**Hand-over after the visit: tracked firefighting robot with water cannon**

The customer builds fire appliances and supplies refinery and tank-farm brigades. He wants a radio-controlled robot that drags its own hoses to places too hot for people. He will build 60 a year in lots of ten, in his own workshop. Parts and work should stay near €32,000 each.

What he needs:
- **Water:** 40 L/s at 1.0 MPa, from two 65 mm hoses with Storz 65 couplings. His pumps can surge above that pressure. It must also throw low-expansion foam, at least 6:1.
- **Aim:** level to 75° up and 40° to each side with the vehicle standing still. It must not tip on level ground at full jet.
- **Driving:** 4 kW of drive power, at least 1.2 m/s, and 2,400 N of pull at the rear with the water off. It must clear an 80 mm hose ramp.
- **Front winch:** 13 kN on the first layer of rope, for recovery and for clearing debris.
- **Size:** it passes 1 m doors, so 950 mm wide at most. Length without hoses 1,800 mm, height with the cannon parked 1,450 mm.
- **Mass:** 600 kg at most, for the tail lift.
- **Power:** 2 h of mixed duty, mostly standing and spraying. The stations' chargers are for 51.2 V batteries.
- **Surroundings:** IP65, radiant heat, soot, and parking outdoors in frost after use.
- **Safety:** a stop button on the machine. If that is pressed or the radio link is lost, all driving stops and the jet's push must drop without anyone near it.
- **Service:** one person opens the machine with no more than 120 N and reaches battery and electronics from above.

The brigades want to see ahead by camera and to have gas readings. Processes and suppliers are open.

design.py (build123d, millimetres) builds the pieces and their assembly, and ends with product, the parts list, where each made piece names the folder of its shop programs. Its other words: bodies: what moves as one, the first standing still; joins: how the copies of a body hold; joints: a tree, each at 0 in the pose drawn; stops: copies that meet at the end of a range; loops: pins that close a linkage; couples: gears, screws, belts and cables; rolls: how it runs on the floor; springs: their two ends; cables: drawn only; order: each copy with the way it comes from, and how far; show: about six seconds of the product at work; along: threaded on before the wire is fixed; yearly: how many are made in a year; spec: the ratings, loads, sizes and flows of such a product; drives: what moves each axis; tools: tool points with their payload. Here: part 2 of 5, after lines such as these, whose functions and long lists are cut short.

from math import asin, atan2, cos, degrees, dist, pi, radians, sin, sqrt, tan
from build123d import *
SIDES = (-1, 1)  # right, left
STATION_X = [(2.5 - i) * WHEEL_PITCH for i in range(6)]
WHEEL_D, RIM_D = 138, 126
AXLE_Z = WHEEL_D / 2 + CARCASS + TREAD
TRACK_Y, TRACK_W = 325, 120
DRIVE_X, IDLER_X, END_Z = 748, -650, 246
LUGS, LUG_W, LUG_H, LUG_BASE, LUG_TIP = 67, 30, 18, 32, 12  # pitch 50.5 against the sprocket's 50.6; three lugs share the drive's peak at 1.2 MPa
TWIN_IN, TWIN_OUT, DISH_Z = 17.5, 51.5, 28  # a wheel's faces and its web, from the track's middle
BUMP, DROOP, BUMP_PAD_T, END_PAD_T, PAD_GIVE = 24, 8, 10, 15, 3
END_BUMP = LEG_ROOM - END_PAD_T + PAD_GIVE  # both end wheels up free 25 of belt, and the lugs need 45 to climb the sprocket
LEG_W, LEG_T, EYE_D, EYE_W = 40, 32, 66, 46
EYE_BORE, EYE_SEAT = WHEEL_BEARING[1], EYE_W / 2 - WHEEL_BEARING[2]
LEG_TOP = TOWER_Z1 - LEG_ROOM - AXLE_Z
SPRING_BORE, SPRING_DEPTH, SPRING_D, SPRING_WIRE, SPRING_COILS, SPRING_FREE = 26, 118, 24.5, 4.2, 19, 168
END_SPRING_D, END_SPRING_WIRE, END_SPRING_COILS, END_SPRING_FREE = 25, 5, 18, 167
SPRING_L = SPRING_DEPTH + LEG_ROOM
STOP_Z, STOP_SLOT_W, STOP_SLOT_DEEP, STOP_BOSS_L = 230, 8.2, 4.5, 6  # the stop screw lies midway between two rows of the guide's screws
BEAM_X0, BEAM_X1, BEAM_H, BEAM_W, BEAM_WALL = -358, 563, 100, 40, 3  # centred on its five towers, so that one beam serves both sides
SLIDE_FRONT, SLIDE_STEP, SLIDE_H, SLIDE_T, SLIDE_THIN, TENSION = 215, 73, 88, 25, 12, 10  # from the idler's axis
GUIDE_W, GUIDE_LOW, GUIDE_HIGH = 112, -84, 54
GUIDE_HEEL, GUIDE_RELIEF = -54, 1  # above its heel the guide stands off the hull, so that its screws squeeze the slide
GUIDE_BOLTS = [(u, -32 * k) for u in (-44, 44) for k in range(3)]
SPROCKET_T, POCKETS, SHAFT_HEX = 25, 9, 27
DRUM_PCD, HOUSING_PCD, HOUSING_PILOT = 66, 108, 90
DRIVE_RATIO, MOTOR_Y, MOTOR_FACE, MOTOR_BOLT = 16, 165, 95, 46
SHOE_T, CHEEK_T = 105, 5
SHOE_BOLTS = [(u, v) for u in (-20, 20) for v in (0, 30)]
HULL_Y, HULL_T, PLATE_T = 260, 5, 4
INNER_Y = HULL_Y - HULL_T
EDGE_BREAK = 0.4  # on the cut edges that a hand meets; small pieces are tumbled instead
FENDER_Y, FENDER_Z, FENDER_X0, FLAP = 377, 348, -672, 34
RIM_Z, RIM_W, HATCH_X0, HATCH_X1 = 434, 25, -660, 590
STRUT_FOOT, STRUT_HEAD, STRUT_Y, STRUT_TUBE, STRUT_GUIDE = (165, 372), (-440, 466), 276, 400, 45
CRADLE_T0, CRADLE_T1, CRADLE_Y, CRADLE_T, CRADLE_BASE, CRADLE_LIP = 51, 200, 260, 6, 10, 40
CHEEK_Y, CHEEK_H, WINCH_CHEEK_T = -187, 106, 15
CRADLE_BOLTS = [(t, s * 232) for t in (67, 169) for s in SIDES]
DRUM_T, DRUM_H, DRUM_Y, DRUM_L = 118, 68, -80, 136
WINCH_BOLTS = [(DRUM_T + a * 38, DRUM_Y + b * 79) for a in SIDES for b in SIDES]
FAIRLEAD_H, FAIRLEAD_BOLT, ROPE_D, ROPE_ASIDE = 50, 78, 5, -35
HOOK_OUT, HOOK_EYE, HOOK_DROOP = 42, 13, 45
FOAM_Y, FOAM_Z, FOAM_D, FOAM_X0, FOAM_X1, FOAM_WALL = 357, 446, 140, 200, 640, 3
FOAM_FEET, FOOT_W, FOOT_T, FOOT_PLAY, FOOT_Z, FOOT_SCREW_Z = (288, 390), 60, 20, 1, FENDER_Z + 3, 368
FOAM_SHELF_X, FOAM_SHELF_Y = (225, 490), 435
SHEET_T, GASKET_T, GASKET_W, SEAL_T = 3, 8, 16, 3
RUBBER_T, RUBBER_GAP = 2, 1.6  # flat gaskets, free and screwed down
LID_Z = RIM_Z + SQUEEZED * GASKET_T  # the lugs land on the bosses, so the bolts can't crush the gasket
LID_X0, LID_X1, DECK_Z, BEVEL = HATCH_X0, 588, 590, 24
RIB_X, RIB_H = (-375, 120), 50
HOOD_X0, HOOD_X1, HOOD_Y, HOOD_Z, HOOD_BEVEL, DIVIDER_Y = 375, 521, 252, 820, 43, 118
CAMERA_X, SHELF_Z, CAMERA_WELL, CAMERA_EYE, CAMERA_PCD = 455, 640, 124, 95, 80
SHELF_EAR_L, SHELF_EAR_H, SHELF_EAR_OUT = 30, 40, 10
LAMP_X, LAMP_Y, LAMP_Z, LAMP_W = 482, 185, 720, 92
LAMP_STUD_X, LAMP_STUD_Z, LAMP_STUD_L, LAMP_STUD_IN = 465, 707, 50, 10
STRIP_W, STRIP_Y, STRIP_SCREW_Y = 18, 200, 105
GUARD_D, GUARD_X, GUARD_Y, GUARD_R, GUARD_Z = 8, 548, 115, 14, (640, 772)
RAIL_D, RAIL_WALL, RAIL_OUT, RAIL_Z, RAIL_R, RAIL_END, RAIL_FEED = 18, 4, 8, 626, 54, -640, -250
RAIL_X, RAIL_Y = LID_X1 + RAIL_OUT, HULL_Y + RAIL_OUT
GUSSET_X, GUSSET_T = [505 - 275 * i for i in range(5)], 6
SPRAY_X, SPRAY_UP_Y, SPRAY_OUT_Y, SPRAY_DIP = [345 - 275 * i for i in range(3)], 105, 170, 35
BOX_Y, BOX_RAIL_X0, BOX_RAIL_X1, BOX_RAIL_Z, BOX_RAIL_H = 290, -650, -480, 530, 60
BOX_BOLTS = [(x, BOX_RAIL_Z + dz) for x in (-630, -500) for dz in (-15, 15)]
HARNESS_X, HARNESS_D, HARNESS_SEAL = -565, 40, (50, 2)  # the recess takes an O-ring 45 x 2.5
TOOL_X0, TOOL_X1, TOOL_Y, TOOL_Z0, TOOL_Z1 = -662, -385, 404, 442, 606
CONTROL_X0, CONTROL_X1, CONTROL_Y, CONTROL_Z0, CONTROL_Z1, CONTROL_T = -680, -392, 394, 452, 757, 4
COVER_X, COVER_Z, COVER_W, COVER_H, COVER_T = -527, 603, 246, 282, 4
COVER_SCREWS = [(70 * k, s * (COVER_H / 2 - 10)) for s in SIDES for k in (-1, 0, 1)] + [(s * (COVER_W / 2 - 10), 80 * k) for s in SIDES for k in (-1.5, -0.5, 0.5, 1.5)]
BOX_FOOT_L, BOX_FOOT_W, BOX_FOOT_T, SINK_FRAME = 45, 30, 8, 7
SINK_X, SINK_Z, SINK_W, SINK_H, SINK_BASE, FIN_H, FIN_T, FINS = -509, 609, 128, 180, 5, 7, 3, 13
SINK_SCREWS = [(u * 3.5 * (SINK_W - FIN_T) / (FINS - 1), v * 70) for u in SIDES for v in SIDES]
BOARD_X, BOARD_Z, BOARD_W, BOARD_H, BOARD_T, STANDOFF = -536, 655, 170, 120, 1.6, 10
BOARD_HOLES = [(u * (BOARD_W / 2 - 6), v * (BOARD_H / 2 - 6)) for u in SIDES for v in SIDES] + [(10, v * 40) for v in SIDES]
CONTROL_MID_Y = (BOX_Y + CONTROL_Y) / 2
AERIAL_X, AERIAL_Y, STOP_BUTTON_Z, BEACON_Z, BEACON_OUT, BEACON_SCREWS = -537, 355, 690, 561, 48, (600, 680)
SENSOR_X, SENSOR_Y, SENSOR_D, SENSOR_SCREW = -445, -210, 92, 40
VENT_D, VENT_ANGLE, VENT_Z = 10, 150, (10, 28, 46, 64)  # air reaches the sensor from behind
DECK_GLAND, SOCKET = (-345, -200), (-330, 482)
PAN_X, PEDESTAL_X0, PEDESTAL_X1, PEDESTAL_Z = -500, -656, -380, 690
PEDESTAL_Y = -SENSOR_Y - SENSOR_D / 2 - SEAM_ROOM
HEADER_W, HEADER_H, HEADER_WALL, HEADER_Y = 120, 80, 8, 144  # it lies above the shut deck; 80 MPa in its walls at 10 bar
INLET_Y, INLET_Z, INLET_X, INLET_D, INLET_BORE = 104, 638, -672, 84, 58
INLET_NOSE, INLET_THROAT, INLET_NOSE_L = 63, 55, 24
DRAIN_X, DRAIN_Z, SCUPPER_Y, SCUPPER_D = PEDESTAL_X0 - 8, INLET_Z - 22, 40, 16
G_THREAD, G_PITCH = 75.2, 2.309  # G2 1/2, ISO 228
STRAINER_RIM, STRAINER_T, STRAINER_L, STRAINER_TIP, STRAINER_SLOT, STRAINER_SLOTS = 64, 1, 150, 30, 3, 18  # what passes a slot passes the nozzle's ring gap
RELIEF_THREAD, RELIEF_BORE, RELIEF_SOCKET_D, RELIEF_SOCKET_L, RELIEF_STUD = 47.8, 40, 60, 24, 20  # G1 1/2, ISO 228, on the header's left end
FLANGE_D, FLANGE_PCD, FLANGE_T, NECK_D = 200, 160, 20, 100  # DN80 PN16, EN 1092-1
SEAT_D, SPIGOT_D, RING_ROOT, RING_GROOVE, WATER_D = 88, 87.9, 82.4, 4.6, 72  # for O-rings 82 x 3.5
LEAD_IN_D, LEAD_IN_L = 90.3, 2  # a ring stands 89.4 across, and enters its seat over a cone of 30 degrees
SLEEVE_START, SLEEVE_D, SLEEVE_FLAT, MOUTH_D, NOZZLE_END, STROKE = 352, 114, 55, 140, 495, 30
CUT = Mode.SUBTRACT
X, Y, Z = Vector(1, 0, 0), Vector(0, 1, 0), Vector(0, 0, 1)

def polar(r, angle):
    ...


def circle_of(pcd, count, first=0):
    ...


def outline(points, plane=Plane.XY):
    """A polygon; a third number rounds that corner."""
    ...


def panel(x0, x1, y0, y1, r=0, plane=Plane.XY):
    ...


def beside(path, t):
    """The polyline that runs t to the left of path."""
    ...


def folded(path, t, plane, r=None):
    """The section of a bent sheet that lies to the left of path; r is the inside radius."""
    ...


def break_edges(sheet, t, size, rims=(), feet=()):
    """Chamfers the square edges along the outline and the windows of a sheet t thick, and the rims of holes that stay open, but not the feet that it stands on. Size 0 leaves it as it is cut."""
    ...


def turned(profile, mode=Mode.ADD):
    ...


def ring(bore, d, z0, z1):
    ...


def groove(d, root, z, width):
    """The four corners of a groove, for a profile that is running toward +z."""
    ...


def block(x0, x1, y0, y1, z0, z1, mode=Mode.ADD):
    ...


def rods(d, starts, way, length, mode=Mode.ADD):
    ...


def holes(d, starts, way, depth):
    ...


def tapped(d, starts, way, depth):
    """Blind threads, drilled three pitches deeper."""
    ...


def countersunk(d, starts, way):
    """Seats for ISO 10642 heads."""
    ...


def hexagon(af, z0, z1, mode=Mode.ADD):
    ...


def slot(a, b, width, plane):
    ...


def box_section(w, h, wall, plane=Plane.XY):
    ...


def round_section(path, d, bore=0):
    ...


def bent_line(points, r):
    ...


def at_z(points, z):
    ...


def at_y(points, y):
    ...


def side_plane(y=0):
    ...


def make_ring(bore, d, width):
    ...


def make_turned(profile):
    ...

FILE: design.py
def make_bump_pad(t=BUMP_PAD_T):  # it lies round the spring under the cap, with room to bulge
    x, y = LEG_W / 2 + 2, LEG_T / 2 + 2
    with BuildPart() as pad:
        extrude(panel(-x, x, -y, y, 4), t, dir=Z)
        holes(SPRING_BORE + 1, [(0, 0, 0)], Z, t)
    return pad.part


def make_end_pad():
    return make_bump_pad(END_PAD_T)


# The axle clamps both inner rings on a spacer. Two circlips lie between the outer rings, with 0.3 of float, so each bearing takes the thrust one way
EYE_CLIP_T, EYE_GROOVE_D, EYE_GROOVE_W, WHEEL_SPACER = 2, 55, 2.15, ring(20.5, 29, -EYE_SEAT, EYE_SEAT)
EYE_CLIP = EYE_SEAT - EYE_GROOVE_W
STOP_SLOT = (STOP_Z - AXLE_Z - BUMP - 2, STOP_Z - AXLE_Z + DROOP - (STOP_SLOT_W - 8) / 2)


def stop_slot():
    return slot((STOP_SLOT[0], 0), (STOP_SLOT[1], 0), STOP_SLOT_W, Plane.YZ.offset(-LEG_W / 2))


def make_leg():
    with BuildPart() as leg:
        with BuildSketch() as side:
            Circle(EYE_D / 2)
            Rectangle(LEG_W, LEG_TOP, align=(Align.CENTER, Align.MIN))
            fillet([v for v in side.vertices() if 0 < v.Y < LEG_TOP / 2], 12)
            chamfer([v for v in side.vertices() if v.Y > LEG_TOP - 1], 1)
        extrude(amount=LEG_T / 2, both=True)
        Cylinder(EYE_D / 2, EYE_W)
        seat = [*groove(EYE_BORE, EYE_GROOVE_D, EYE_CLIP, EYE_GROOVE_W), (EYE_BORE, EYE_W / 2 - 0.5), (EYE_BORE + 1, EYE_W / 2), (0, EYE_W / 2)]
        turned([(d, -z) for d, z in seat[::-1]] + seat, CUT)
        holes(SPRING_BORE, [(0, LEG_TOP, 0)], -Y, SPRING_DEPTH)
        extrude(stop_slot(), STOP_SLOT_DEEP, dir=X, mode=CUT)
    return leg.part


def make_spring():
    return make_ring(SPRING_D - 2 * SPRING_WIRE, SPRING_D, SPRING_L)


def make_end_spring():
    return make_ring(END_SPRING_D - 2 * END_SPRING_WIRE, END_SPRING_D, SPRING_L)


AXLE_HEX, AXLE_THREAD, AXLE_WASHER = 27, 17, (13, 35, 5)
WEB_IN, WEB_OUT, RECESS_D = EYE_W / 2 + 1.5, 32, EYE_D + 4  # a wheel is recessed over the leg's eye, and so shields its bearing
NUT_Z = WEB_OUT + AXLE_WASHER[2]
AXLE = [(0, -WEB_OUT - 6), (25, -WEB_OUT - 6), (32, -WEB_OUT - 4), (32, -WEB_OUT), (20, -WEB_OUT), (20, WEB_OUT - 1, 0.5), (9.5, WEB_OUT - 1), (9.5, NUT_Z - 0.5), (12, NUT_Z + 0.8), (12, NUT_Z + AXLE_THREAD, 1.2), (0, NUT_Z + AXLE_THREAD)]
WHEEL = [(20, EYE_W / 2, 0.5), (29, EYE_W / 2), (RECESS_D, WEB_IN), (RECESS_D, TWIN_IN), (RIM_D, TWIN_IN, 0.5), (RIM_D, TWIN_OUT, 0.5), (116, TWIN_OUT, 0.5), (106, WEB_OUT, 2), (20, WEB_OUT, 0.5)]
TYRE = [(RIM_D, TWIN_IN + 0.5), (WHEEL_D, TWIN_IN + 0.5, 1), (WHEEL_D, TWIN_OUT - 0.5, 1), (RIM_D, TWIN_OUT - 0.5)]


def make_axle():
    with BuildPart() as axle:
        turned(AXLE)
        hexagon(AXLE_HEX, -2 * NUT_Z, 2 * NUT_Z, Mode.INTERSECT)
    return axle.part


def make_wheel_spacer():
    return make_turned(WHEEL_SPACER)


def make_road_wheel():
    return make_turned(WHEEL)


def make_tyre():
    return make_turned(TYRE)


# ---------------------------------------------------------------- idler and tensioner
WALL_Z = HULL_Y - TRACK_Y  # the hull's outer face, from the track's middle
IDLER_SEAT, IDLER_SPACER = 22, ring(20.5, 28, -8, 8)  # a bearing lies each side of the track's middle, and takes half its pull
IDLER = [(42, -DISH_Z, 0.5), (108, -DISH_Z, 2), (118, -TWIN_OUT, 0.5), (WHEEL_D, -TWIN_OUT, 1), *groove(WHEEL_D, 94, -TWIN_IN, 2 * TWIN_IN), (WHEEL_D, TWIN_OUT, 1), (118, TWIN_OUT, 0.5), (108, DISH_Z, 2),
         (47, DISH_Z, 0.8), *groove(47, 49.5, IDLER_SEAT, 1.85)[::-1], (47, -IDLER_SEAT), (42, -IDLER_SEAT)]
STUB = [(0, WALL_Z), (22, WALL_Z, 0.5), (22, WALL_Z + SLIDE_THIN), (28, WALL_Z + SLIDE_THIN), (28, -IDLER_SEAT), (20, -IDLER_SEAT), (20, 19, 1), (9.5, 19), (9.5, 21.5), (12, 22.8), (12, 41, 1.2), (0, 41)]
SLIDE_SLOTS = sorted({(STATION_X[-1] - IDLER_X + u, s * v) for u, v in GUIDE_BOLTS for s in SIDES if -v < SLIDE_H / 2})  # one slide serves both sides


def make_idler():
    return make_turned(IDLER)


def make_idler_spacer():
    return make_turned(IDLER_SPACER)


def make_idler_stub():
    return make_turned(STUB)


def make_tension_slide():
    with BuildPart() as slide:
        with BuildSketch():
            Circle(SLIDE_H / 2)
            Rectangle(SLIDE_FRONT, SLIDE_H, align=(Align.MIN, Align.CENTER))
        extrude(amount=SLIDE_T)
        block(-SLIDE_H, SLIDE_STEP, -SLIDE_H, SLIDE_H, SLIDE_THIN, SLIDE_T, CUT)
        holes(22, [(0, 0, 0)], Z, SLIDE_THIN)
        for x, y in SLIDE_SLOTS:
            extrude(slot((x - TENSION, y), (x + TENSION, y), 11, Plane.XY), SLIDE_T, dir=Z, mode=CUT)
    return slide.part


def make_tension_guide():
    with BuildPart() as guide:
        block(-GUIDE_W / 2, GUIDE_W / 2, GUIDE_LOW, GUIDE_HIGH, 0, BEAM_W)
        holes(WHEEL_D + 12, [(0, AXLE_Z + END_BUMP - END_Z, 0)], Z, BEAM_W)
        block(-GUIDE_W, GUIDE_W, -SLIDE_H / 2 - 0.2, SLIDE_H / 2 + 0.2, 0, SLIDE_T, CUT)
        block(-GUIDE_W, GUIDE_W, GUIDE_HEEL, GUIDE_HIGH, 0, GUIDE_RELIEF, CUT)
        holes(11, at_z(GUIDE_BOLTS, 0), Z, BEAM_W)
    return guide.part


# ---------------------------------------------------------------- track drive
HOUSING_END, SHAFT_END, INNER_BEARING, OUTER_BEARING = -99, -150, -92, -57
DRIVE_SEAT, DRIVE_NOSE, SEAL_W = 72, -30, 7  # H7: the outer rings slide in, and the shaft seal goes in last, from outside
HULL_RING, HULL_RING_W, HULL_RING_DEEP = 120, 3, 1.5  # for an O-ring 120 x 2 round the screws
HOUSING_BOLTS, SPOT_D, SPOT_Z = circle_of(HOUSING_PCD, 6), 14.5, WALL_Z + 6.5  # the screws pass inside that ring, so each head sits on a bonded seal, which a bare spot face centres
DRIVE_HOUSING = [(DRIVE_SEAT, HOUSING_END, 0.8), (HOUSING_PILOT, HOUSING_END, 1), (HOUSING_PILOT, WALL_Z), (130, WALL_Z, 0.5), (130, WALL_Z + 10, 0.5), (86, WALL_Z + 10), (86, DRIVE_NOSE, 1),
                 (52, DRIVE_NOSE, 0.6), (52, DRIVE_NOSE - SEAL_W), (46, DRIVE_NOSE - SEAL_W), (46, OUTER_BEARING + 18),
                 (64, OUTER_BEARING + 18), (64, OUTER_BEARING + 17), (DRIVE_SEAT, OUTER_BEARING + 17), *groove(DRIVE_SEAT, 75, INNER_BEARING - 2.65, 2.65)[::-1]]
DRIVE_SHAFT = [(0, SHAFT_END), (30, SHAFT_END, 1), (30, INNER_BEARING - 2), (35, INNER_BEARING - 2, 1), (35, INNER_BEARING + 17), (44, INNER_BEARING + 17, 0.5), (44, OUTER_BEARING, 0.5), (35, OUTER_BEARING), (35, -SPROCKET_T / 2, 1),
               (30, -SPROCKET_T / 2), (30, SPROCKET_T / 2 - 1, 0.5), (0, SPROCKET_T / 2 - 1)]
DRIVE_KEY, DRIVE_KEY_FLOOR = (SHAFT_END + 4, 45), 11
DRUM = [(46, SPROCKET_T / 2, 0.5), (84, SPROCKET_T / 2), (84, TWIN_IN), (WHEEL_D, TWIN_IN, 1), (WHEEL_D, TWIN_OUT, 1), (120, TWIN_OUT, 0.5), (110, DISH_Z, 2), (46, DISH_Z, 0.5)]
END_WASHER = [(11, 0), (44, 0, 0.5), (44, 6, 1), (11, 6)]


def keyway(start, length, width, floor):
    return slot((0, start + width / 2), (0, start + length - width / 2), width, Plane.YZ.offset(floor))


def make_drive_housing():
    with BuildPart() as housing:
        turned(DRIVE_HOUSING)
        turned(ring(HULL_RING, HULL_RING + 2 * HULL_RING_W, WALL_Z, WALL_Z + HULL_RING_DEEP), CUT)
        holes(8.5, at_z(HOUSING_BOLTS, WALL_Z), Z, 10)
        holes(SPOT_D, at_z(HOUSING_BOLTS, SPOT_Z), Z, 10)
    return housing.part


def make_drive_shaft():
    with BuildPart() as shaft:
        turned(DRIVE_SHAFT)
        with BuildSketch(Plane.XY.offset(-SPROCKET_T / 2)):
            Circle(20)
            RegularPolygon((SHAFT_HEX - 0.06) / 2, 6, major_radius=False, mode=CUT)
        extrude(amount=SPROCKET_T, mode=CUT)
        extrude(keyway(*DRIVE_KEY, 8, DRIVE_KEY_FLOOR), 5, dir=X, mode=CUT)
        tapped(10, [(0, 0, SPROCKET_T / 2 - 1)], -Z, 22)
    return shaft.part


def make_sprocket():
    """The teeth bear near the lugs' roots; the pockets' wide floors let the tips swing in and out."""
    r, root, floor = WHEEL_D / 2, WHEEL_D / 2 - LUG_H - 1.5, LUG_TIP / 2 + 4.5
    pocket = outline([(-floor, root, 5), (floor, root, 5), (LUG_BASE / 2, r + 1), (-LUG_BASE / 2, r + 1)])
    with BuildPart() as sprocket:
        with BuildSketch() as face:
            Circle(r)
            with PolarLocations(0, POCKETS):
                add(pocket, mode=CUT)
            fillet([v for v in face.vertices() if Vector(v).length > r - 0.1], 2)
            RegularPolygon(SHAFT_HEX / 2, 6, major_radius=False, mode=CUT)
        extrude(amount=SPROCKET_T / 2, both=True)
        holes(9, at_z(circle_of(DRUM_PCD, 6), -SPROCKET_T / 2), Z, SPROCKET_T)
    return sprocket.part


def make_drive_drum():
    """Six holes clear the screws and six are tapped, so that one drum serves both sides of the sprocket."""
    with BuildPart() as drum:
        turned(DRUM)
        holes(9, at_z(circle_of(DRUM_PCD, 6), DISH_Z), -Z, DISH_Z)
        holes(8, at_z(circle_of(DRUM_PCD, 6, 30), DISH_Z), -Z, DISH_Z)
    return drum.part


def make_end_washer():
    return make_turned(END_WASHER)


# the reducer's origin is on its flange; its input faces -x
REDUCER_IN = MOTOR_Y - INNER_Y
REDUCER_PILOT = HOUSING_END - WALL_Z + HULL_T
MOTOR_BOLTS = [(u * MOTOR_BOLT, v * MOTOR_BOLT) for u in SIDES for v in SIDES]


def make_reducer_case():
    with BuildPart() as case:
        turned([(0, -150), (118, -150, 6), (118, -14), (128, -14), (128, 0), (0, 0)])
        extrude(panel(-57.5, 57.5, REDUCER_IN - 57.5, REDUCER_IN + 57.5, 8, Plane.YZ.offset(-MOTOR_FACE)), 50, dir=X)
        holes(HOUSING_PILOT + 0.1, [(0, 0, 0)], -Z, 1 - REDUCER_PILOT)
        holes(56.4, [(0, 0, 0)], -Z, 125)
        holes(70.4, [(0, 0, -112)], -Z, 13)
        holes(95.1, [(-MOTOR_FACE, 0, REDUCER_IN)], X, 4)
        holes(36.4, [(-MOTOR_FACE, 0, REDUCER_IN)], X, MOTOR_FACE)
        holes(44.4, [(-MOTOR_FACE + 44, 0, REDUCER_IN)], X, 10)
        holes(8, at_z(circle_of(HOUSING_PCD, 6), 0), -Z, 14)
        holes(8, [(-MOTOR_FACE, u, REDUCER_IN + v) for u, v in MOTOR_BOLTS], X, 18)
    return case.part


def make_reducer_output():
    with BuildPart() as sleeve:
        turned([(0, -124.8), (70, -124.8), (70, -112.2), (56, -112.2), (56, REDUCER_PILOT - 2), (30, REDUCER_PILOT - 2), (30, -84), (0, -84)])
        block(0, 18.3, -4, 4, -84, 0, CUT)
    return sleeve.part


def make_reducer_input():
    with BuildPart() as hub:
        turned([(0, -MOTOR_FACE + 28.5), (36, -MOTOR_FACE + 28.5), *groove(36, 44, -53.8, 9.6), (36, -6), (19, -6), (19, -42), (0, -42)])
    return hub.part


def make_drive_motor():
    with BuildPart() as motor:
        turned([(0, -3), (95, -3), (95, 0), (104, 12), (104, 150), (98, 150), (98, 195, 4), (0, 195)])
        extrude(panel(-57.5, 57.5, -57.5, 57.5, 8), 12, dir=Z)
        block(-20, 20, -20, 20, 185, 205)
        holes(9, at_z(MOTOR_BOLTS, 0), Z, 12)
        turned([(0, -3), (19.4, -3), (19.4, 14), (61, 14), (61, 136), (0, 136)], CUT)
    return motor.part


def make_drive_rotor():
    return make_turned([(0, -40), (19, -40, 0.5), (19, 14.2), (60, 14.2), (60, 135.8), (0, 135.8)])


SHOE_WAY, SHOE_WAY_Y = [s * (LUG_W / 2 + 4) - WALL_Z for s in SIDES], LUG_H + 4 - WHEEL_D / 2  # the lugs pass here


def shoe_face():
    """Its flat lies 3 inside the belt's ramp."""
    low = 3 - WHEEL_D / 2
    return outline([(-76, low, 30), (76, low, 30), (46, 62, 34), (-46, 62, 34)])


def make_ramp_shoe():
    with BuildPart() as shoe:
        extrude(shoe_face(), SHOE_T, dir=Z)
        block(-90, 90, -WHEEL_D, SHOE_WAY_Y, *SHOE_WAY, CUT)
        holes(11, at_z(SHOE_BOLTS, 0), Z, SHOE_T)
    return shoe.part


def make_shoe_cheek():
    with BuildPart() as cheek:
        extrude(shoe_face(), CHEEK_T, dir=Z)
        holes(11, at_z(SHOE_BOLTS, 0), Z, CHEEK_T)
    return cheek.part


# ================================================================ winch, in the glacis' frame
def make_winch_base(edge=EDGE_BREAK):
    with BuildPart() as base:
        extrude(panel(CRADLE_T0, CRADLE_T1, -CRADLE_Y, CRADLE_Y, 5), CRADLE_BASE, dir=Z)
        holes(11, at_z(CRADLE_BOLTS, 0), Z, CRADLE_BASE)
        holes(9, at_z(WINCH_BOLTS, 0), Z, CRADLE_BASE)
        countersunk(8, at_z(WINCH_BOLTS, 0), Z)
        break_edges(base, CRADLE_BASE, edge)
    return base.part


def make_winch_cheek():
    with BuildPart() as cheek:
        extrude(outline([(CRADLE_T0, CRADLE_BASE), (CRADLE_T1, CRADLE_BASE), (CRADLE_T1, CHEEK_H, 4), (CRADLE_T0, CHEEK_H, 4)], Plane.XZ), WINCH_CHEEK_T, dir=Y)
        holes(30, [(DRUM_T - 15, 0, 42)], Y, WINCH_CHEEK_T)
    return cheek.part


FAIRLEAD_SCREWS = [(CRADLE_T1 - CRADLE_T, DRUM_Y + s * FAIRLEAD_BOLT, FAIRLEAD_H) for s in SIDES]


def make_fairlead_plate(edge=EDGE_BREAK):
    x, y0, end = CRADLE_T1 - CRADLE_T, CHEEK_Y + WINCH_CHEEK_T, CRADLE_Y - 50
    y1 = 2 * DRUM_Y - y0
    with BuildPart() as plate:
        extrude(outline([(y0, CRADLE_BASE), (end, CRADLE_BASE), (end, CRADLE_LIP, 4), (y1, CRADLE_LIP, 4), (y1, 92), (y0, 92)], Plane.YZ.offset(x)), CRADLE_T, dir=X)
        extrude(panel(DRUM_Y - 58, DRUM_Y + 58, FAIRLEAD_H - 22, FAIRLEAD_H + 22, 8, Plane.YZ.offset(x)), CRADLE_T, dir=X, mode=CUT)
        holes(11, FAIRLEAD_SCREWS, X, CRADLE_T)
        break_edges(plate, CRADLE_T, edge)
    return plate.part


def make_fairlead():
    with BuildPart() as lead:
        extrude(outline([(-96, 0), (96, 0), (96, 42, 8), (60, 42, 6), (60, 22), (-60, 22), (-60, 42, 6), (-96, 42, 8)], Plane.XZ), 34, both=True)
        block(-56, 56, -30, 30, 0, 42, CUT)
        rods(18, [(-58, s * 19, 11) for s in SIDES], X, 116)
        rods(10, [(-99, s * 19, 11) for s in SIDES], X, 198)
        holes(11, [(s * FAIRLEAD_BOLT, 0, 0) for s in SIDES], Z, 42)
        holes(18, [(s * FAIRLEAD_BOLT, 0, 14) for s in SIDES], Z, 28)
    return lead.part


def make_winch_hook():
    """It hangs from its eye, at the origin."""
    with BuildPart() as hook:
        with BuildSketch():
            Circle(13)
            with Locations((0, -16)):
                Rectangle(12, 16)
            with Locations((0, -38)):
                Circle(20)
                Circle(10, mode=CUT)
                Rectangle(30, 13, rotation=30, align=(Align.MIN, Align.CENTER), mode=CUT)
            Circle(HOOK_EYE / 2, mode=CUT)
        extrude(amount=5, both=True)
    return hook.part


WINCH_POSTS, WINCH_POST_Z, WINCH_POST_TOP = (10, -24), DRUM_L / 2 + 116, 54  # the motor's two terminals


def make_winch_body():
    """About the drum's axis z: end support, tie bars, gear housing and motor."""
    half, foot = DRUM_L / 2 + 1, CRADLE_BASE - DRUM_H
    with BuildPart() as winch:
        for z in (-half - 20, half):
            extrude(outline([(-50, foot), (50, foot), (54, 50, 22), (-54, 50, 22)], Plane.XY.offset(z)), 20, dir=Z)
        rods(9, [(s * 46, 37, -half) for s in SIDES], Z, 2 * half)
        turned([(0, half + 20), (108, half + 20), (108, half + 62), (112, half + 62), (112, half + 70), (100, half + 70), (94, half + 104), (82, half + 104), (82, half + 236), (86, half + 236), (86, half + 250, 5), (0, half + 250)])
        rods(14, [(0, 40, half + 86)], Y, 20)
        rods(26, [(0, 60, half + 86)], Y, 10)
        rods(10, [(x, 0, WINCH_POST_Z) for x in WINCH_POSTS], Y, WINCH_POST_TOP)
        holes(30.4, [(0, 0, -half - 14)], Z, 2 * half + 28)
        holes(8, [(DRUM_T - t, foot, y - DRUM_Y) for t, y in WINCH_BOLTS], Y, 18)
    return winch.part


def make_winch_drum():
    """With its rope wound on."""
    half, turns = DRUM_L / 2, 21
    lay = (DRUM_L - 8) / turns
    rope = [(d, 4 - half + (k + u) * lay) for k in range(turns) for d, u in ((84, 0), (89, 0.3), (89, 0.7))]
    return make_turned([(0, -half - 14), (30, -half - 14), (30, -half), (104, -half), (104, 4 - half), *rope, (84, half - 4), (104, half - 4), (104, half), (30, half), (30, half + 14), (0, half + 14)])


# ================================================================ foam barrel
FOAM_RIM, FOAM_THROAT, FOAM_SOCKET, FOAM_START, FOAM_COLLAR_L = 156, 126, 26, 56, 70  # the socket slips over the nozzle's mouth
FOAM_COLLAR = [(MOUTH_D + 0.5, 0, 3), (FOAM_RIM, 0, 1), *groove(FOAM_RIM, 148, 14, 8), *groove(FOAM_RIM, 148, 36, 8), (FOAM_RIM, FOAM_COLLAR_L, 3), (FOAM_D + 0.3, FOAM_COLLAR_L, 0.5), (FOAM_D + 0.3, FOAM_START), (FOAM_THROAT, FOAM_START),
               (FOAM_THROAT, FOAM_SOCKET), (MOUTH_D + 0.5, FOAM_SOCKET)]
FOAM_CLAMPS, CLAMP_Z = [Vector(p) for p in circle_of(2, 3)], 7
# four windows just ahead of the nozzle's mouth, 7150 mm2 in all: a suction of 2 kPa draws 290 L/s of air, for foam of 8:1
AIR_WAYS, AIR_W, AIR_L, AIR_Z = (X, Y, -X, -Y), 76, 24, (FOAM_SOCKET + FOAM_START) / 2
TUBE_SCREWS, TUBE_SCREW_Z = [Vector(p) for p in circle_of(2, 4, 45)], FOAM_START + 6


def air_window(way):
    return panel(-AIR_L / 2, AIR_L / 2, -AIR_W / 2, AIR_W / 2, 6.5, Plane(AIR_Z * Z, x_dir=Z, z_dir=way))


def make_foam_tube():
    with BuildPart() as tube:
        turned(ring(FOAM_D - 2 * FOAM_WALL, FOAM_D, 0, FOAM_X1 - FOAM_X0 - FOAM_START))
        chamfer(tube.edges().filter_by(GeomType.CIRCLE), EDGE_BREAK)
        for way in TUBE_SCREWS:
            holes(5.2, [(0, 0, TUBE_SCREW_Z - FOAM_START)], way, FOAM_D)
    return tube.part


def make_foam_collar():
    with BuildPart() as collar:
        turned(FOAM_COLLAR)
        for way in AIR_WAYS:
            extrude(air_window(way), FOAM_RIM, dir=way, mode=CUT)
        for d, z, ways in ((6, CLAMP_Z, FOAM_CLAMPS), (5, TUBE_SCREW_Z, TUBE_SCREWS)):
            for way in ways:
                holes(d, [(0, 0, z)], way, FOAM_RIM)
    return collar.part


def make_foam_foot():
    with BuildPart() as foot:
        extrude(panel(-FOOT_W / 2, FOOT_W / 2, FOOT_Z, FOAM_Z - 56, plane=Plane.YZ), FOOT_T / 2, both=True)
        chamfer(foot.edges().filter_by(Axis.X).group_by(Axis.Z)[0], SHEET_T)
        holes(FOAM_D, [(-FOOT_T, 0, FOAM_Z)], X, 2 * FOOT_T)
        tapped(6, [(0, FOOT_W / 2, FOOT_SCREW_Z)], -Y, 16)
    return foot.part


def make_foam_shelf():
    x0, x1 = FOAM_SHELF_X
    with BuildPart() as shelf:
        extrude(outline([(x0, FENDER_Y), (x1, FENDER_Y), (x1, FOAM_SHELF_Y, 12), (x0, FOAM_SHELF_Y, 12)]), PLATE_T, dir=Z)
    return shelf.part


def make_foam_cradle():
    half, top = (FOOT_W + FOOT_PLAY) / 2 + SHEET_T, FOOT_SCREW_Z + 10
    with BuildPart() as cradle:
        extrude(folded([(-half, top), (-half, FENDER_Z), (half, FENDER_Z), (half, top)], SHEET_T, Plane.YZ.offset(FOAM_FEET[0] - 15)), FOAM_FEET[1] - FOAM_FEET[0] + 95, dir=X)
        holes(6.6, [(x, half, FOOT_SCREW_Z) for x in FOAM_FEET], -Y, SHEET_T)
    return cradle.part


# ================================================================ lid
LID_LINE = [(HULL_Y, LID_Z), (HULL_Y, DECK_Z - BEVEL), (HULL_Y - BEVEL, DECK_Z), (BEVEL - HULL_Y, DECK_Z), (-HULL_Y, DECK_Z - BEVEL), (-HULL_Y, LID_Z)]
HOOD_LINE = [(HOOD_Y - HOOD_BEVEL, DECK_Z), (HOOD_Y, DECK_Z + HOOD_BEVEL), (HOOD_Y, HOOD_Z - HOOD_BEVEL), (HOOD_Y - HOOD_BEVEL, HOOD_Z)]
HOOD_LINE += [(-y, z) for y, z in HOOD_LINE[::-1]]
LAMP_WAY, GROMMET_D, MITRE, MITRE_STEP = 52, 12, BEVEL * sqrt(2), 1.3  # a lamp's lead passes the deck behind its stem
STRIP_SCREWS = [(HOOD_X0 - STRIP_W / 2, s * STRIP_SCREW_Y, DECK_Z) for s in SIDES]
LAMP_TAPS = [(LAMP_STUD_X - LAMP_X, s * LAMP_W / 2, LAMP_STUD_Z - DECK_Z) for s in SIDES]


def bevel_plane(origin, outward):
    """On the lid's bevel: y runs up the slope from the wall."""
    return Plane(origin, x_dir=Z.cross(outward), z_dir=outward + Z)


def make_lid_shell(edge=EDGE_BREAK):
    with BuildPart() as shell:
        extrude(folded(LID_LINE, SHEET_T, Plane.YZ.offset(LID_X0)), LID_X1 - SHEET_T - LID_X0, dir=X)
        back = BEVEL - SHEET_T + MITRE_STEP
        block(LID_X1 - SHEET_T - MITRE_STEP, LID_X1, -HULL_Y - 1, HULL_Y + 1, DECK_Z - BEVEL - 8, DECK_Z + 1, CUT)
        for s in SIDES:
            mitre = [(s * MITRE_STEP, 3), (s * back, MITRE - 3), (s * back, MITRE + 12), (-s * 5, MITRE + 12), (-s * 5, 3)]
            extrude(outline(mitre, bevel_plane((LID_X1 - SHEET_T, s * HULL_Y, DECK_Z - BEVEL), s * Y)), 20, both=True, mode=CUT)
        block(LID_X1 - SHEET_T - back, LID_X1, BEVEL + 5 - HULL_Y, HULL_Y - BEVEL - 5, DECK_Z - 10, DECK_Z + 1, CUT)
        holes(16.5, at_z([DECK_GLAND, (SENSOR_X, SENSOR_Y)], DECK_Z), -Z, SHEET_T)
        holes(5.5, [(SENSOR_X + s * SENSOR_SCREW, SENSOR_Y, DECK_Z) for s in SIDES], -Z, SHEET_T)
        holes(9, [(LAMP_X, s * LAMP_Y, DECK_Z) for s in SIDES], -Z, SHEET_T)
        holes(GROMMET_D, [(LAMP_X - LAMP_WAY, s * LAMP_Y, DECK_Z) for s in SIDES], -Z, SHEET_T)
        holes(CAMERA_PCD + 20, [(CAMERA_X, 0, DECK_Z)], -Z, SHEET_T)
        holes(5, STRIP_SCREWS, -Z, SHEET_T)
        holes(HARNESS_D + 2, [(HARNESS_X, HULL_Y, BOX_RAIL_Z)], -Y, SHEET_T)
        holes(22.5, [(SOCKET[0], HULL_Y, SOCKET[1])], -Y, SHEET_T)
        holes(12, at_y([STRUT_HEAD], HULL_Y), -Y, 2 * HULL_Y)
        break_edges(shell, SHEET_T, edge)
    return shell.part


def make_lid_front(edge=EDGE_BREAK):
    with BuildPart() as front:
        extrude(folded([(LID_X1, LID_Z), (LID_X1, DECK_Z - BEVEL), (LID_X1 - BEVEL + 1, DECK_Z - 1)], SHEET_T, Plane.XZ), HULL_Y, both=True)
        for s in SIDES:
            wall = s * (HULL_Y - SHEET_T)
            tip = wall - s * (BEVEL - SHEET_T + MITRE_STEP)
            mitre = [(wall - s * MITRE_STEP, 3), (tip, MITRE - 3), (tip, MITRE), (wall + s * 9, MITRE), (wall + s * 9, 3)]
            extrude(outline(mitre, bevel_plane((LID_X1, 0, DECK_Z - BEVEL), X)), 20, both=True, mode=CUT)
            block(LID_X1 - BEVEL, LID_X1 + 1, wall - s * MITRE_STEP, wall + s * 9, DECK_Z - BEVEL - 8, DECK_Z, CUT)
        break_edges(front, SHEET_T, edge)
    return front.part


def inside_of(line, plane):
    inner = beside(line, SHEET_T)
    return outline([inner[0], *((*p, SHEET_T) for p in inner[1:-1]), inner[-1]], plane)


def make_lid_back():
    with BuildPart() as back:
        extrude(inside_of(LID_LINE, Plane.YZ), SHEET_T, dir=X)
    return back.part

def make_hinge_web():  # it backs a lid lug, from the rim up to the deck
    x, low, high = LID_X0 + SHEET_T, LID_Z + SHEET_T, DECK_Z - SHEET_T
    with BuildPart() as web:
        extrude(outline([(x, low), (LID_X0 + RIM_W, low), (x + 55, high), (x, high)], Plane.XZ), HULL_T / 2, both=True)
    return web.part


def make_lid_rim():  # it bears on the whole width of the gasket
    with BuildPart() as rim:
        for inset, r, mode in ((SHEET_T, 0, Mode.ADD), (RIM_W, 10, CUT)):
            extrude(panel(LID_X0 + inset, LID_X1 - inset, inset - HULL_Y, HULL_Y - inset, r), SHEET_T, dir=Z, mode=mode)
    return rim.part


def make_lid_rib():
    with BuildPart() as rib:
        extrude(inside_of(LID_LINE, Plane.YZ), PLATE_T, dir=X)
        block(0, PLATE_T, -HULL_Y, HULL_Y, LID_Z, DECK_Z - RIB_H, CUT)
    return rib.part


def make_hood(edge=EDGE_BREAK):
    with BuildPart() as hood:
        extrude(folded(HOOD_LINE, SHEET_T, Plane.YZ.offset(HOOD_X0)), HOOD_X1 - HOOD_X0, dir=X)
        extrude(slot((CAMERA_X + 10, 0), (HOOD_X1 + 10, 0), CAMERA_WELL, Plane.XY.offset(HOOD_Z)), SHEET_T, dir=-Z, mode=CUT)
        holes(5.5, [(LAMP_STUD_X, -HOOD_Y, LAMP_STUD_Z)], Y, 2 * HOOD_Y)
        break_edges(hood, SHEET_T, edge, feet=hood.edges().group_by(Axis.Z)[0])
    return hood.part


def make_hood_back():
    inner = beside(HOOD_LINE, SHEET_T)
    foot = inner[0][0] - (inner[0][1] - DECK_Z)
    with BuildPart() as back:
        extrude(outline([(foot, DECK_Z), *((*p, SHEET_T) for p in inner[1:-1]), (-foot, DECK_Z)], Plane.YZ), SHEET_T, dir=X)
    return back.part


def make_hood_strip(edge=EDGE_BREAK):
    with BuildPart() as strip:
        extrude(panel(HOOD_X0 - STRIP_W, HOOD_X0 - SHEET_T, -STRIP_Y, STRIP_Y, 3, Plane.XY.offset(DECK_Z)), SHEET_T, dir=Z)
        holes(5.5, STRIP_SCREWS, Z, SHEET_T)
        break_edges(strip, SHEET_T, edge)
    return strip.part


def make_divider():
    with BuildPart() as divider:
        extrude(panel(HOOD_X0 + SHEET_T, HOOD_X1, DECK_Z, HOOD_Z - SHEET_T, plane=Plane.XZ), SHEET_T / 2, both=True)
        holes(5.5, [(LAMP_STUD_X, -SHEET_T / 2, LAMP_STUD_Z)], Y, SHEET_T)
    return divider.part


def make_camera_shelf():
    with BuildPart() as shelf:
        extrude(folded([(HOOD_X1, DECK_Z), (HOOD_X1, SHELF_Z), (HOOD_X0 + SHEET_T, SHELF_Z)], SHEET_T, Plane.XZ), DIVIDER_Y - SHEET_T / 2, both=True)
        holes(5.5, [(CAMERA_X + u, v, SHELF_Z) for u, v in circle_of(CAMERA_PCD, 4, 45)], -Z, SHEET_T)
        holes(24, [(CAMERA_X, 0, SHELF_Z)], -Z, SHEET_T)
    return shelf.part


def make_shelf_ear():
    front, top = HOOD_X1 + SHELF_EAR_OUT, SHELF_Z + SHELF_EAR_H
    with BuildPart() as ear:
        extrude(outline([(front - SHELF_EAR_L, SHELF_Z), (front, SHELF_Z), (front, top, 12), (front - SHELF_EAR_L, top, 4)], Plane.XZ), SHEET_T / 2, both=True)
    return ear.part


GUARD_TOP = HOOD_Z - GUARD_D / 2
HOOP_PATH = [(GUARD_X, -GUARD_Y, DECK_Z), (GUARD_X, -GUARD_Y, GUARD_TOP), (GUARD_X, GUARD_Y, GUARD_TOP), (GUARD_X, GUARD_Y, DECK_Z)]
BAR_PATH = [(HOOD_X1, HOOD_Y - SHEET_T / 2, 0), (GUARD_X, HOOD_Y - SHEET_T / 2, 0), (GUARD_X, GUARD_Y + GUARD_D / 2, 0)]
RAIL_PATH = [(RAIL_FEED, RAIL_Y, RAIL_Z), (RAIL_X, RAIL_Y, RAIL_Z), (RAIL_X, -RAIL_Y, RAIL_Z), (RAIL_END, -RAIL_Y, RAIL_Z)]
STAY_L = GUARD_X - GUARD_D / 2 - HOOD_X1
DIP = polar(1, -SPRAY_DIP)
SPRAYS = ([(Vector(x, s * RAIL_Y, RAIL_Z), Z) for s in SIDES for x in GUSSET_X if s < 0 or x > RAIL_FEED] + [(Vector(RAIL_X, s * SPRAY_UP_Y, RAIL_Z), Z) for s in SIDES]
          + [(Vector(x, s * RAIL_Y, RAIL_Z), Vector(0, s * DIP[0], DIP[1])) for s in SIDES for x in SPRAY_X] + [(Vector(RAIL_X, s * SPRAY_OUT_Y, RAIL_Z), Vector(DIP[0], 0, DIP[1])) for s in SIDES])


def make_bent_bar(points):
    path = bent_line(points, GUARD_R)
    with BuildPart() as bar:
        sweep(round_section(path, GUARD_D), path)
    return bar.part


def make_guard_hoop():
    return make_bent_bar(HOOP_PATH)


def make_guard_bar():
    return make_bent_bar(BAR_PATH)


def make_guard_stay():
    return make_turned(ring(0, GUARD_D, 0, STAY_L))


def make_spray_rail():
    path = bent_line(RAIL_PATH, RAIL_R)
    with BuildPart() as rail:
        sweep(round_section(path, RAIL_D, RAIL_D - 2 * RAIL_WALL), path)
        holes(14, [RAIL_PATH[0], RAIL_PATH[-1]], X, 14)
        holes(12.5, [RAIL_PATH[0], RAIL_PATH[-1]], X, 18.5)
        for point, way in SPRAYS:
            holes(6, [point], way, RAIL_D)
    return rail.part


def make_gusset():
    """x points out from the lid's wall."""
    with BuildPart() as gusset:
        extrude(outline([(0, DECK_Z - BEVEL), (RAIL_OUT + 8, RAIL_Z - 2), (RAIL_OUT - 14, RAIL_Z - 2), (-BEVEL, DECK_Z)], Plane.XZ), GUSSET_T / 2, both=True)
        holes(RAIL_D, [(RAIL_OUT, -GUSSET_T / 2, RAIL_Z)], Y, GUSSET_T)
    return gusset.part


def make_spray_nozzle():
    with BuildPart() as nozzle:
        turned([(0, -4), (6, -4), (6, 0), (11, 7), (11, 16), (7, 20), (0, 20)])
        hexagon(12, 0, 7)
        holes(1.2, [(0, 0, -4)], Z, 24)
    return nozzle.part


def make_rail_plug():
    with BuildPart() as plug:
        turned([(0, -10), (14, -10, 1), (14, 0), (0, 0)])
        hexagon(19, 0, 12)
    return plug.part


def make_rail_elbow():
    with BuildPart() as elbow:
        turned([(0, -10), (14, -10, 1), (14, 0), (20, 0), (20, 28, 2), (0, 28)])
        rods(18, [(0, 0, 17)], X, 30)
        holes(9, [(0, 0, -10)], Z, 31)
        holes(8, [(0, 0, 17)], X, 30)
    return elbow.part


def lens_face():
    return panel(-42, 42, LAMP_Z - DECK_Z - 40, LAMP_Z - DECK_Z + 40, 12, Plane.YZ.offset(20))


def make_lamp():
    with BuildPart() as lamp:
        high = LAMP_Z - DECK_Z
        extrude(panel(-LAMP_W / 2, LAMP_W / 2, high - 44, high + 44, 14, Plane.YZ.offset(-24)), 47, dir=X)
        extrude(lens_face(), 3, dir=X, mode=CUT)
        extrude(outline([(-30, high - 40), (-30, high - 62, 8), (30, high - 62, 8), (30, high - 40)], Plane.YZ), 12, both=True)
        turned([(0, 0), (34, 0), (34, 8), (20, 10), (20, 34), (44, 36), (44, 48), (20, 50), (20, high - 60), (0, high - 60)])
        holes(8, [(0, 0, 0)], Z, 16)
        for s, tap in zip(SIDES, LAMP_TAPS):
            holes(5, [tap], -s * Y, LAMP_STUD_IN + 2)
    return lamp.part


def make_lamp_lens():
    with BuildPart() as lens:
        extrude(lens_face(), 6, dir=X)
        chamfer(lens.faces().sort_by(Axis.X)[-1].edges(), 2)
        holes(12, [(31, -LAMP_W / 2, LAMP_Z - DECK_Z + 10 * k) for k in range(-3, 4)], Y, LAMP_W)
    return lens.part


def make_camera_gasket():
    with BuildPart() as gasket:
        turned(ring(56, 106, 0, RUBBER_T))
        holes(5.5, at_z(circle_of(CAMERA_PCD, 4, 45), 0), Z, RUBBER_T)
    return gasket.part


def make_camera_base():
    with BuildPart() as base:
        turned([(0, 0), (110, 0, 2), (110, 24), (40, 24), (40, 36), (0, 36)])
        holes(5, at_z(circle_of(CAMERA_PCD, 4, 45), 0), Z, 12)
    return base.part


def make_camera_head():
    with BuildPart() as head:
        turned([(0, 36.2), (40.4, 36.2), (40.4, 24.2), (110, 24.2), (110, 165), (0, 165)])
        fillet(head.faces().sort_by(Axis.Z)[-1].edges(), 48)
        extrude(slot((8, CAMERA_EYE), (8, CAMERA_EYE + 80), 101, Plane.XZ), 30.3, both=True, mode=CUT)
        holes(16.3, [(8, -38, CAMERA_EYE)], Y, 76)
    return head.part


def make_camera_eye():
    with BuildPart() as eye:
        Sphere(50, rotation=(90, 0, 90))
        Box(100, 60, 100, mode=Mode.INTERSECT)
        rods(16, [(0, -37.8, 0)], Y, 75.6)
        holes(40, [(42, 0, 0)], X, 10)
    return eye.part


def make_console():
    with BuildPart() as console:
        extrude(panel(-150, 150, -100, 100, 16), 85, dir=Z)
        chamfer(console.faces().sort_by(Axis.Z)[-1].edges(), 6)
        for s in SIDES:
            extrude(outline([(-95, 8, 14), (95, 8, 14), (85, 118, 30), (-85, 118, 30)], Plane.YZ.offset(s * 150)), 22, dir=s * X)
            extrude(panel(-62, 62, 40, 100, 18, Plane.YZ.offset(s * 150)), 22, dir=s * X, mode=CUT)
        block(-60, 60, -70, 40, 81, 85, CUT)
        rods(34, [(s * 100, 30, 85) for s in SIDES], Z, 14)
        rods(14, [(s * 100, 30, 85) for s in SIDES], Z, 52)
        rods(30, [(-105, -50, 85)], Z, 26)
        rods(16, [(x, -100, 36) for x in (-62, 62, 135)], -Y, 24)
        rods(5, [(x, -100, 36) for x in (-62, 62, 135)], -Y, 212)
    return console.part


def make_charge_socket():
    with BuildPart() as socket:
        turned([(0, -24), (22, -24), (22, 0), (25, 0), (25, 12, 2), (0, 12)])
        extrude(slot((-10, 0), (10, 0), 30, Plane.XY), 4, dir=Z)
        rods(6, [(s * 19, 0, 0) for s in SIDES], Z, 6)
    return socket.part


SENSOR_COVER = [(68, 0), (SENSOR_D, 0, 0.5), (SENSOR_D, 92), (60, 126), (0, 126), (0, 88), (68, 88)]


def make_sensor_cover():
    with BuildPart() as cover:
        turned(SENSOR_COVER)
        tapped(5, [(s * SENSOR_SCREW, 0, 0) for s in SIDES], Z, 12)
        holes(VENT_D, [(0, 0, z) for z in VENT_Z], Vector(*polar(1, VENT_ANGLE)), 50)
    return cover.part


def make_gas_sensor():
    return make_turned([(0, -10), (16, -10), (16, 0), (50, 0), (50, 70, 5), (0, 70)])


# ---------------------------------------------------------------- side boxes
def make_box_rail():
    with BuildPart() as rail:
        half = (BOX_Y - HULL_Y) / 2
        block(BOX_RAIL_X0, BOX_RAIL_X1, -half, half, -BOX_RAIL_H / 2, BOX_RAIL_H / 2)
        tapped(6, [(x, half, z - BOX_RAIL_Z) for x, z in BOX_BOLTS], -Y, 15)
        for d, depth in ((HARNESS_D, 2 * half), HARNESS_SEAL):
            holes(d, [(HARNESS_X, half, 0)], -Y, depth)
    return rail.part


def make_tool_box_wrap():
    with BuildPart() as wrap:
        extrude(folded([(TOOL_X0, -BOX_Y), (TOOL_X0, -TOOL_Y), (TOOL_X1, -TOOL_Y), (TOOL_X1, -BOX_Y)], SHEET_T, Plane.XY.offset(TOOL_Z0)), TOOL_Z1 - TOOL_Z0, dir=Z)
        extrude(panel(TOOL_X0 + 52, TOOL_X1 - 58, TOOL_Z0 + 34, TOOL_Z1 - 20, 4, side_plane(-TOOL_Y)), SHEET_T, dir=Y, mode=CUT)
    return wrap.part


def make_tool_box_back():
    with BuildPart() as back:
        extrude(folded([(SHEET_T - TOOL_Y, TOOL_Z0), (-BOX_Y, TOOL_Z0), (-BOX_Y, TOOL_Z1)], SHEET_T, Plane.YZ.offset(TOOL_X0 + SHEET_T)), TOOL_X1 - TOOL_X0 - 2 * SHEET_T, dir=X)
        holes(6.6, at_y(BOX_BOLTS, -BOX_Y), -Y, SHEET_T)
        chamfer(back.edges().filter_by(Axis.Z).group_by(Axis.Y)[0], SHEET_T)
    return back.part


def make_tool_box_pad():
    with BuildPart() as pad:
        extrude(panel(22 - TOOL_Y, -BOX_Y - 14, TOOL_Z0 + 12, TOOL_Z1 - 42, 4, Plane.YZ), 8, dir=X)
    return pad.part


def cover_face(inset=0):
    return panel(inset - COVER_W / 2, COVER_W / 2 - inset, inset - COVER_H / 2, COVER_H / 2 - inset, 12)


COVER_PLANE = Plane((COVER_X, CONTROL_Y, COVER_Z), x_dir=-X, z_dir=Y)
BOARD_PLANE = Plane((BOARD_X, BOX_Y + CONTROL_T, BOARD_Z), x_dir=-X, z_dir=Y)
SINK_AT = (COVER_X - SINK_X, SINK_Z - COVER_Z)


def make_control_box_wrap(edge=EDGE_BREAK):
    with BuildPart() as wrap:
        extrude(folded([(CONTROL_X1, BOX_Y), (CONTROL_X1, CONTROL_Y), (CONTROL_X0, CONTROL_Y), (CONTROL_X0, BOX_Y)], CONTROL_T, Plane.XY.offset(CONTROL_Z0)), CONTROL_Z1 - CONTROL_Z0, dir=Z)
        extrude(COVER_PLANE * cover_face(20), CONTROL_T, dir=-Y, mode=CUT)
        holes(4, [COVER_PLANE.from_local_coords(p) for p in COVER_SCREWS], -Y, CONTROL_T)
        holes(22.3, [(CONTROL_X0, CONTROL_MID_Y, STOP_BUTTON_Z)], X, CONTROL_T)
        holes(5.5, [(CONTROL_X1, CONTROL_MID_Y, z) for z in BEACON_SCREWS], -X, CONTROL_T)
        holes(9, [(CONTROL_X1, CONTROL_MID_Y, sum(BEACON_SCREWS) / 2)], -X, CONTROL_T)
        break_edges(wrap, CONTROL_T, edge)
    return wrap.part


def make_control_box_back():
    out = CONTROL_Y - CONTROL_T
    with BuildPart() as back:
        extrude(folded([(out, CONTROL_Z1), (BOX_Y, CONTROL_Z1), (BOX_Y, CONTROL_Z0), (out, CONTROL_Z0)], CONTROL_T, Plane.YZ.offset(CONTROL_X0 + CONTROL_T)), CONTROL_X1 - CONTROL_X0 - 2 * CONTROL_T, dir=X)
        chamfer(back.edges().filter_by(Axis.Z).group_by(Axis.Y)[-1], CONTROL_T)
        holes(6.6, at_y(BOX_BOLTS, BOX_Y), Y, CONTROL_T)
        holes(HARNESS_D + 2, [(HARNESS_X, BOX_Y, BOX_RAIL_Z)], Y, CONTROL_T)
        holes(3, [BOARD_PLANE.from_local_coords(p) for p in BOARD_HOLES], -Y, CONTROL_T)
        holes(12.5, [(AERIAL_X, AERIAL_Y, CONTROL_Z1)], -Z, CONTROL_T)
    return back.part


def make_box_foot():
    with BuildPart() as foot:
        extrude(panel(-BOX_FOOT_L / 2, BOX_FOOT_L / 2, -BOX_FOOT_W, 0, 4), BOX_FOOT_T, dir=Z)
    return foot.part


def make_cover_gasket():
    with BuildPart() as gasket:
        extrude(cover_face(), SEAL_T, dir=Z)
        extrude(cover_face(20), SEAL_T, dir=Z, mode=CUT)
        holes(4.5, at_z(COVER_SCREWS, 0), Z, SEAL_T)
    return gasket.part


def make_control_cover():
    with BuildPart() as cover:
        extrude(cover_face(), COVER_T, dir=Z)
        holes(4.5, at_z(COVER_SCREWS, 0), Z, COVER_T)
        holes(4.5, [(SINK_AT[0] + u, SINK_AT[1] + v, 0) for u, v in SINK_SCREWS], Z, COVER_T)
    return cover.part


def sink_section():
    step = (SINK_W - FIN_T) / (FINS - 1)
    tops = [(k * step - SINK_W / 2 + u, z) for k in range(FINS) for u, z in ((0, SINK_BASE), (0, SINK_BASE + FIN_H), (FIN_T, SINK_BASE + FIN_H), (FIN_T, SINK_BASE))]
    return [(-SINK_W / 2, 0), *tops[1:-1], (SINK_W / 2, 0)]


def make_heat_sink():
    with BuildPart() as sink:
        extrude(outline(sink_section(), Plane.XZ), SINK_H / 2, both=True)
        holes(4, at_z(SINK_SCREWS, 0), Z, SINK_BASE)
    return sink.part


def make_sink_frame():
    with BuildPart() as frame:
        for out, r, mode in ((SINK_FRAME, 3, Mode.ADD), (0.5, 0, CUT)):
            extrude(panel(-SINK_W / 2 - out, SINK_W / 2 + out, -SINK_H / 2 - out, SINK_H / 2 + out, r), COVER_T, dir=Z, mode=mode)
    return frame.part


def make_radio():
    with BuildPart() as radio:
        block(-50, 50, -78, 78, -3, 0)
        extrude(panel(-50, 50, -60, 60, 5), 26, dir=-Z)
        holes(4.5, at_z(SINK_SCREWS, 0), -Z, 3)
    return radio.part


def make_control_board():
    with BuildPart() as board:
        extrude(panel(-BOARD_W / 2, BOARD_W / 2, -BOARD_H / 2, BOARD_H / 2), BOARD_T, dir=Z)
        holes(3.2, at_z(BOARD_HOLES, 0), Z, BOARD_T)
    return board.part


def make_aerial():
    return make_turned([(0, -14), (12, -14), (12, 0), (20, 0), (20, 12), (22, 14), (18, 66), (9, 68), (7, 130), (3, 134), (3, 245), (9, 248), (9, 285), (3, 288), (3, 300), (0, 300)])


def make_stop_button():
    return make_turned([(0, -47), (22, -47), (22, 0), (29.5, 0), (29.5, 11), (20, 11), (20, 20), (40, 20), (40, 39, 5), (0, 39)])


BEACON_FOOT_W, BEACON_FOOT_Z = 28, (BEACON_SCREWS[0] - 12, BEACON_SCREWS[1] + 12)


def make_beacon_gasket():
    with BuildPart() as gasket:
        extrude(panel(-BEACON_FOOT_W / 2, BEACON_FOOT_W / 2, *BEACON_FOOT_Z, 2, Plane.YZ), RUBBER_T, dir=X)
        holes(5.5, [(0, 0, z) for z in BEACON_SCREWS], X, RUBBER_T)
        holes(9, [(0, 0, sum(BEACON_SCREWS) / 2)], X, RUBBER_T)
    return gasket.part


def make_beacon():
    with BuildPart() as beacon:
        turned([(0, 0), (64, 0, 3), *groove(64, 62, 16, 2), *groove(64, 62, 114, 2), (64, 176), (70, 178), (70, 189, 2), (0, 189)])
        block(-BEACON_OUT, 0, -BEACON_FOOT_W / 2, BEACON_FOOT_W / 2, *(z - BEACON_Z for z in BEACON_FOOT_Z))
        for angle in (0, 90, 270):
            extrude(slot((0, 135), (0, 162), 22, Plane(Vector(*polar(28, angle)), x_dir=Vector(*polar(1, angle + 90)), z_dir=Vector(*polar(1, angle)))), 6, mode=CUT)
        holes(5, [(-BEACON_OUT, 0, z - BEACON_Z) for z in BEACON_SCREWS], X, 12)
    return beacon.part


# ================================================================ pedestal and header
PEDESTAL_LINE = [(PEDESTAL_Y, DECK_Z), (PEDESTAL_Y, PEDESTAL_Z), (-PEDESTAL_Y, PEDESTAL_Z), (-PEDESTAL_Y, DECK_Z)]
INLET_L, INLET_DEEP = PAN_X - HEADER_W / 2 + HEADER_WALL - INLET_X, 27
INLET = [(INLET_THROAT, 0), (INLET_NOSE, 0, 0.5), (INLET_NOSE, INLET_NOSE_L), (INLET_D, 2 * INLET_NOSE_L), (INLET_D, INLET_L, 0.5), (G_THREAD, INLET_L), *groove(G_THREAD, 76, INLET_L - INLET_DEEP, 5)[:0:-1],
         (STRAINER_RIM + 0.5, INLET_L - INLET_DEEP), (STRAINER_RIM + 0.5, INLET_L - INLET_DEEP - STRAINER_T), (INLET_THROAT, INLET_L - INLET_DEEP - STRAINER_T)]
# the flange's neck stands on the header, round a smaller hole: their seam is a fillet on that ledge, laid and inspected from above.
# Its face, seat and threads are cut after both of its seams are welded
NECK_L, NECK_BORE = PEDESTAL_Z - INLET_Z - HEADER_H / 2, 84
SEAT_FLANGE = [(NECK_BORE, -NECK_L), (NECK_D, -NECK_L, 1), (NECK_D, 0), (FLANGE_D, 0, 0.5), (FLANGE_D, FLANGE_T, 1), (LEAD_IN_D, FLANGE_T), (SEAT_D, FLANGE_T - LEAD_IN_L), (SEAT_D, 2), (NECK_BORE, 2)]
FLANGE_BOLTS = circle_of(FLANGE_PCD, 8, 22.5)


def make_pedestal(edge=EDGE_BREAK):
    with BuildPart() as pedestal:
        extrude(folded(PEDESTAL_LINE, PLATE_T, Plane.YZ.offset(PEDESTAL_X0)), PEDESTAL_X1 - PEDESTAL_X0, dir=X)
        holes(NECK_D + 0.5, [(PAN_X, 0, PEDESTAL_Z)], -Z, PLATE_T)
        extrude(slot((PAN_X, DECK_Z - 10), (PAN_X, INLET_Z), RELIEF_SOCKET_D + 8, side_plane(PEDESTAL_Y)), PLATE_T, dir=-Y, mode=CUT)  # it drops over the relief socket and its seam
        break_edges(pedestal, PLATE_T, edge)
    return pedestal.part


def pedestal_end():
    inner = beside(PEDESTAL_LINE, PLATE_T)
    extrude(outline([inner[0], (*inner[1], PLATE_T), (*inner[2], PLATE_T), inner[3]], Plane.YZ), PLATE_T, dir=X)


def make_pedestal_front():
    with BuildPart() as plate:
        pedestal_end()
    return plate.part


def make_pedestal_back():
    with BuildPart() as plate:
        pedestal_end()
        holes(INLET_D, [(0, s * INLET_Y, INLET_Z) for s in SIDES], X, PLATE_T)
        holes(RAIL_D, [(0, 0, DRAIN_Z)], X, PLATE_T)
        holes(SCUPPER_D, [(0, s * SCUPPER_Y, DECK_Z) for s in SIDES], X, PLATE_T)  # a leak or condensate runs out over the stern
    return plate.part


def make_header():
    with BuildPart() as header:
        extrude(box_section(HEADER_W, HEADER_H, HEADER_WALL, Plane.XZ), HEADER_Y, both=True)
        holes(WATER_D, [(0, 0, HEADER_H / 2)], -Z, HEADER_WALL)
        holes(RAIL_D - 2 * RAIL_WALL, [(-HEADER_W / 2, 0, DRAIN_Z - INLET_Z)], X, HEADER_WALL)
        holes(INLET_NOSE, [(-HEADER_W / 2, s * INLET_Y, 0) for s in SIDES], X, 1.5 * HEADER_WALL)
    return header.part


def make_header_cap(port=0):
    x, y = HEADER_W / 2 - 2, HEADER_H / 2 - 2
    with BuildPart() as cap:
        extrude(panel(-x, x, -y, y, 10), HEADER_WALL, dir=Z)
        if port:
            holes(port, [(0, 0, 0)], Z, HEADER_WALL)
    return cap.part


def make_relief_cap():
    return make_header_cap(RELIEF_BORE)


RELIEF_SOCKET = [(RELIEF_THREAD, -RELIEF_SOCKET_L), (RELIEF_SOCKET_D, -RELIEF_SOCKET_L, 2), (RELIEF_SOCKET_D, 0, 0.5), (RELIEF_THREAD, 0)]


def make_relief_socket():
    return make_turned(RELIEF_SOCKET)
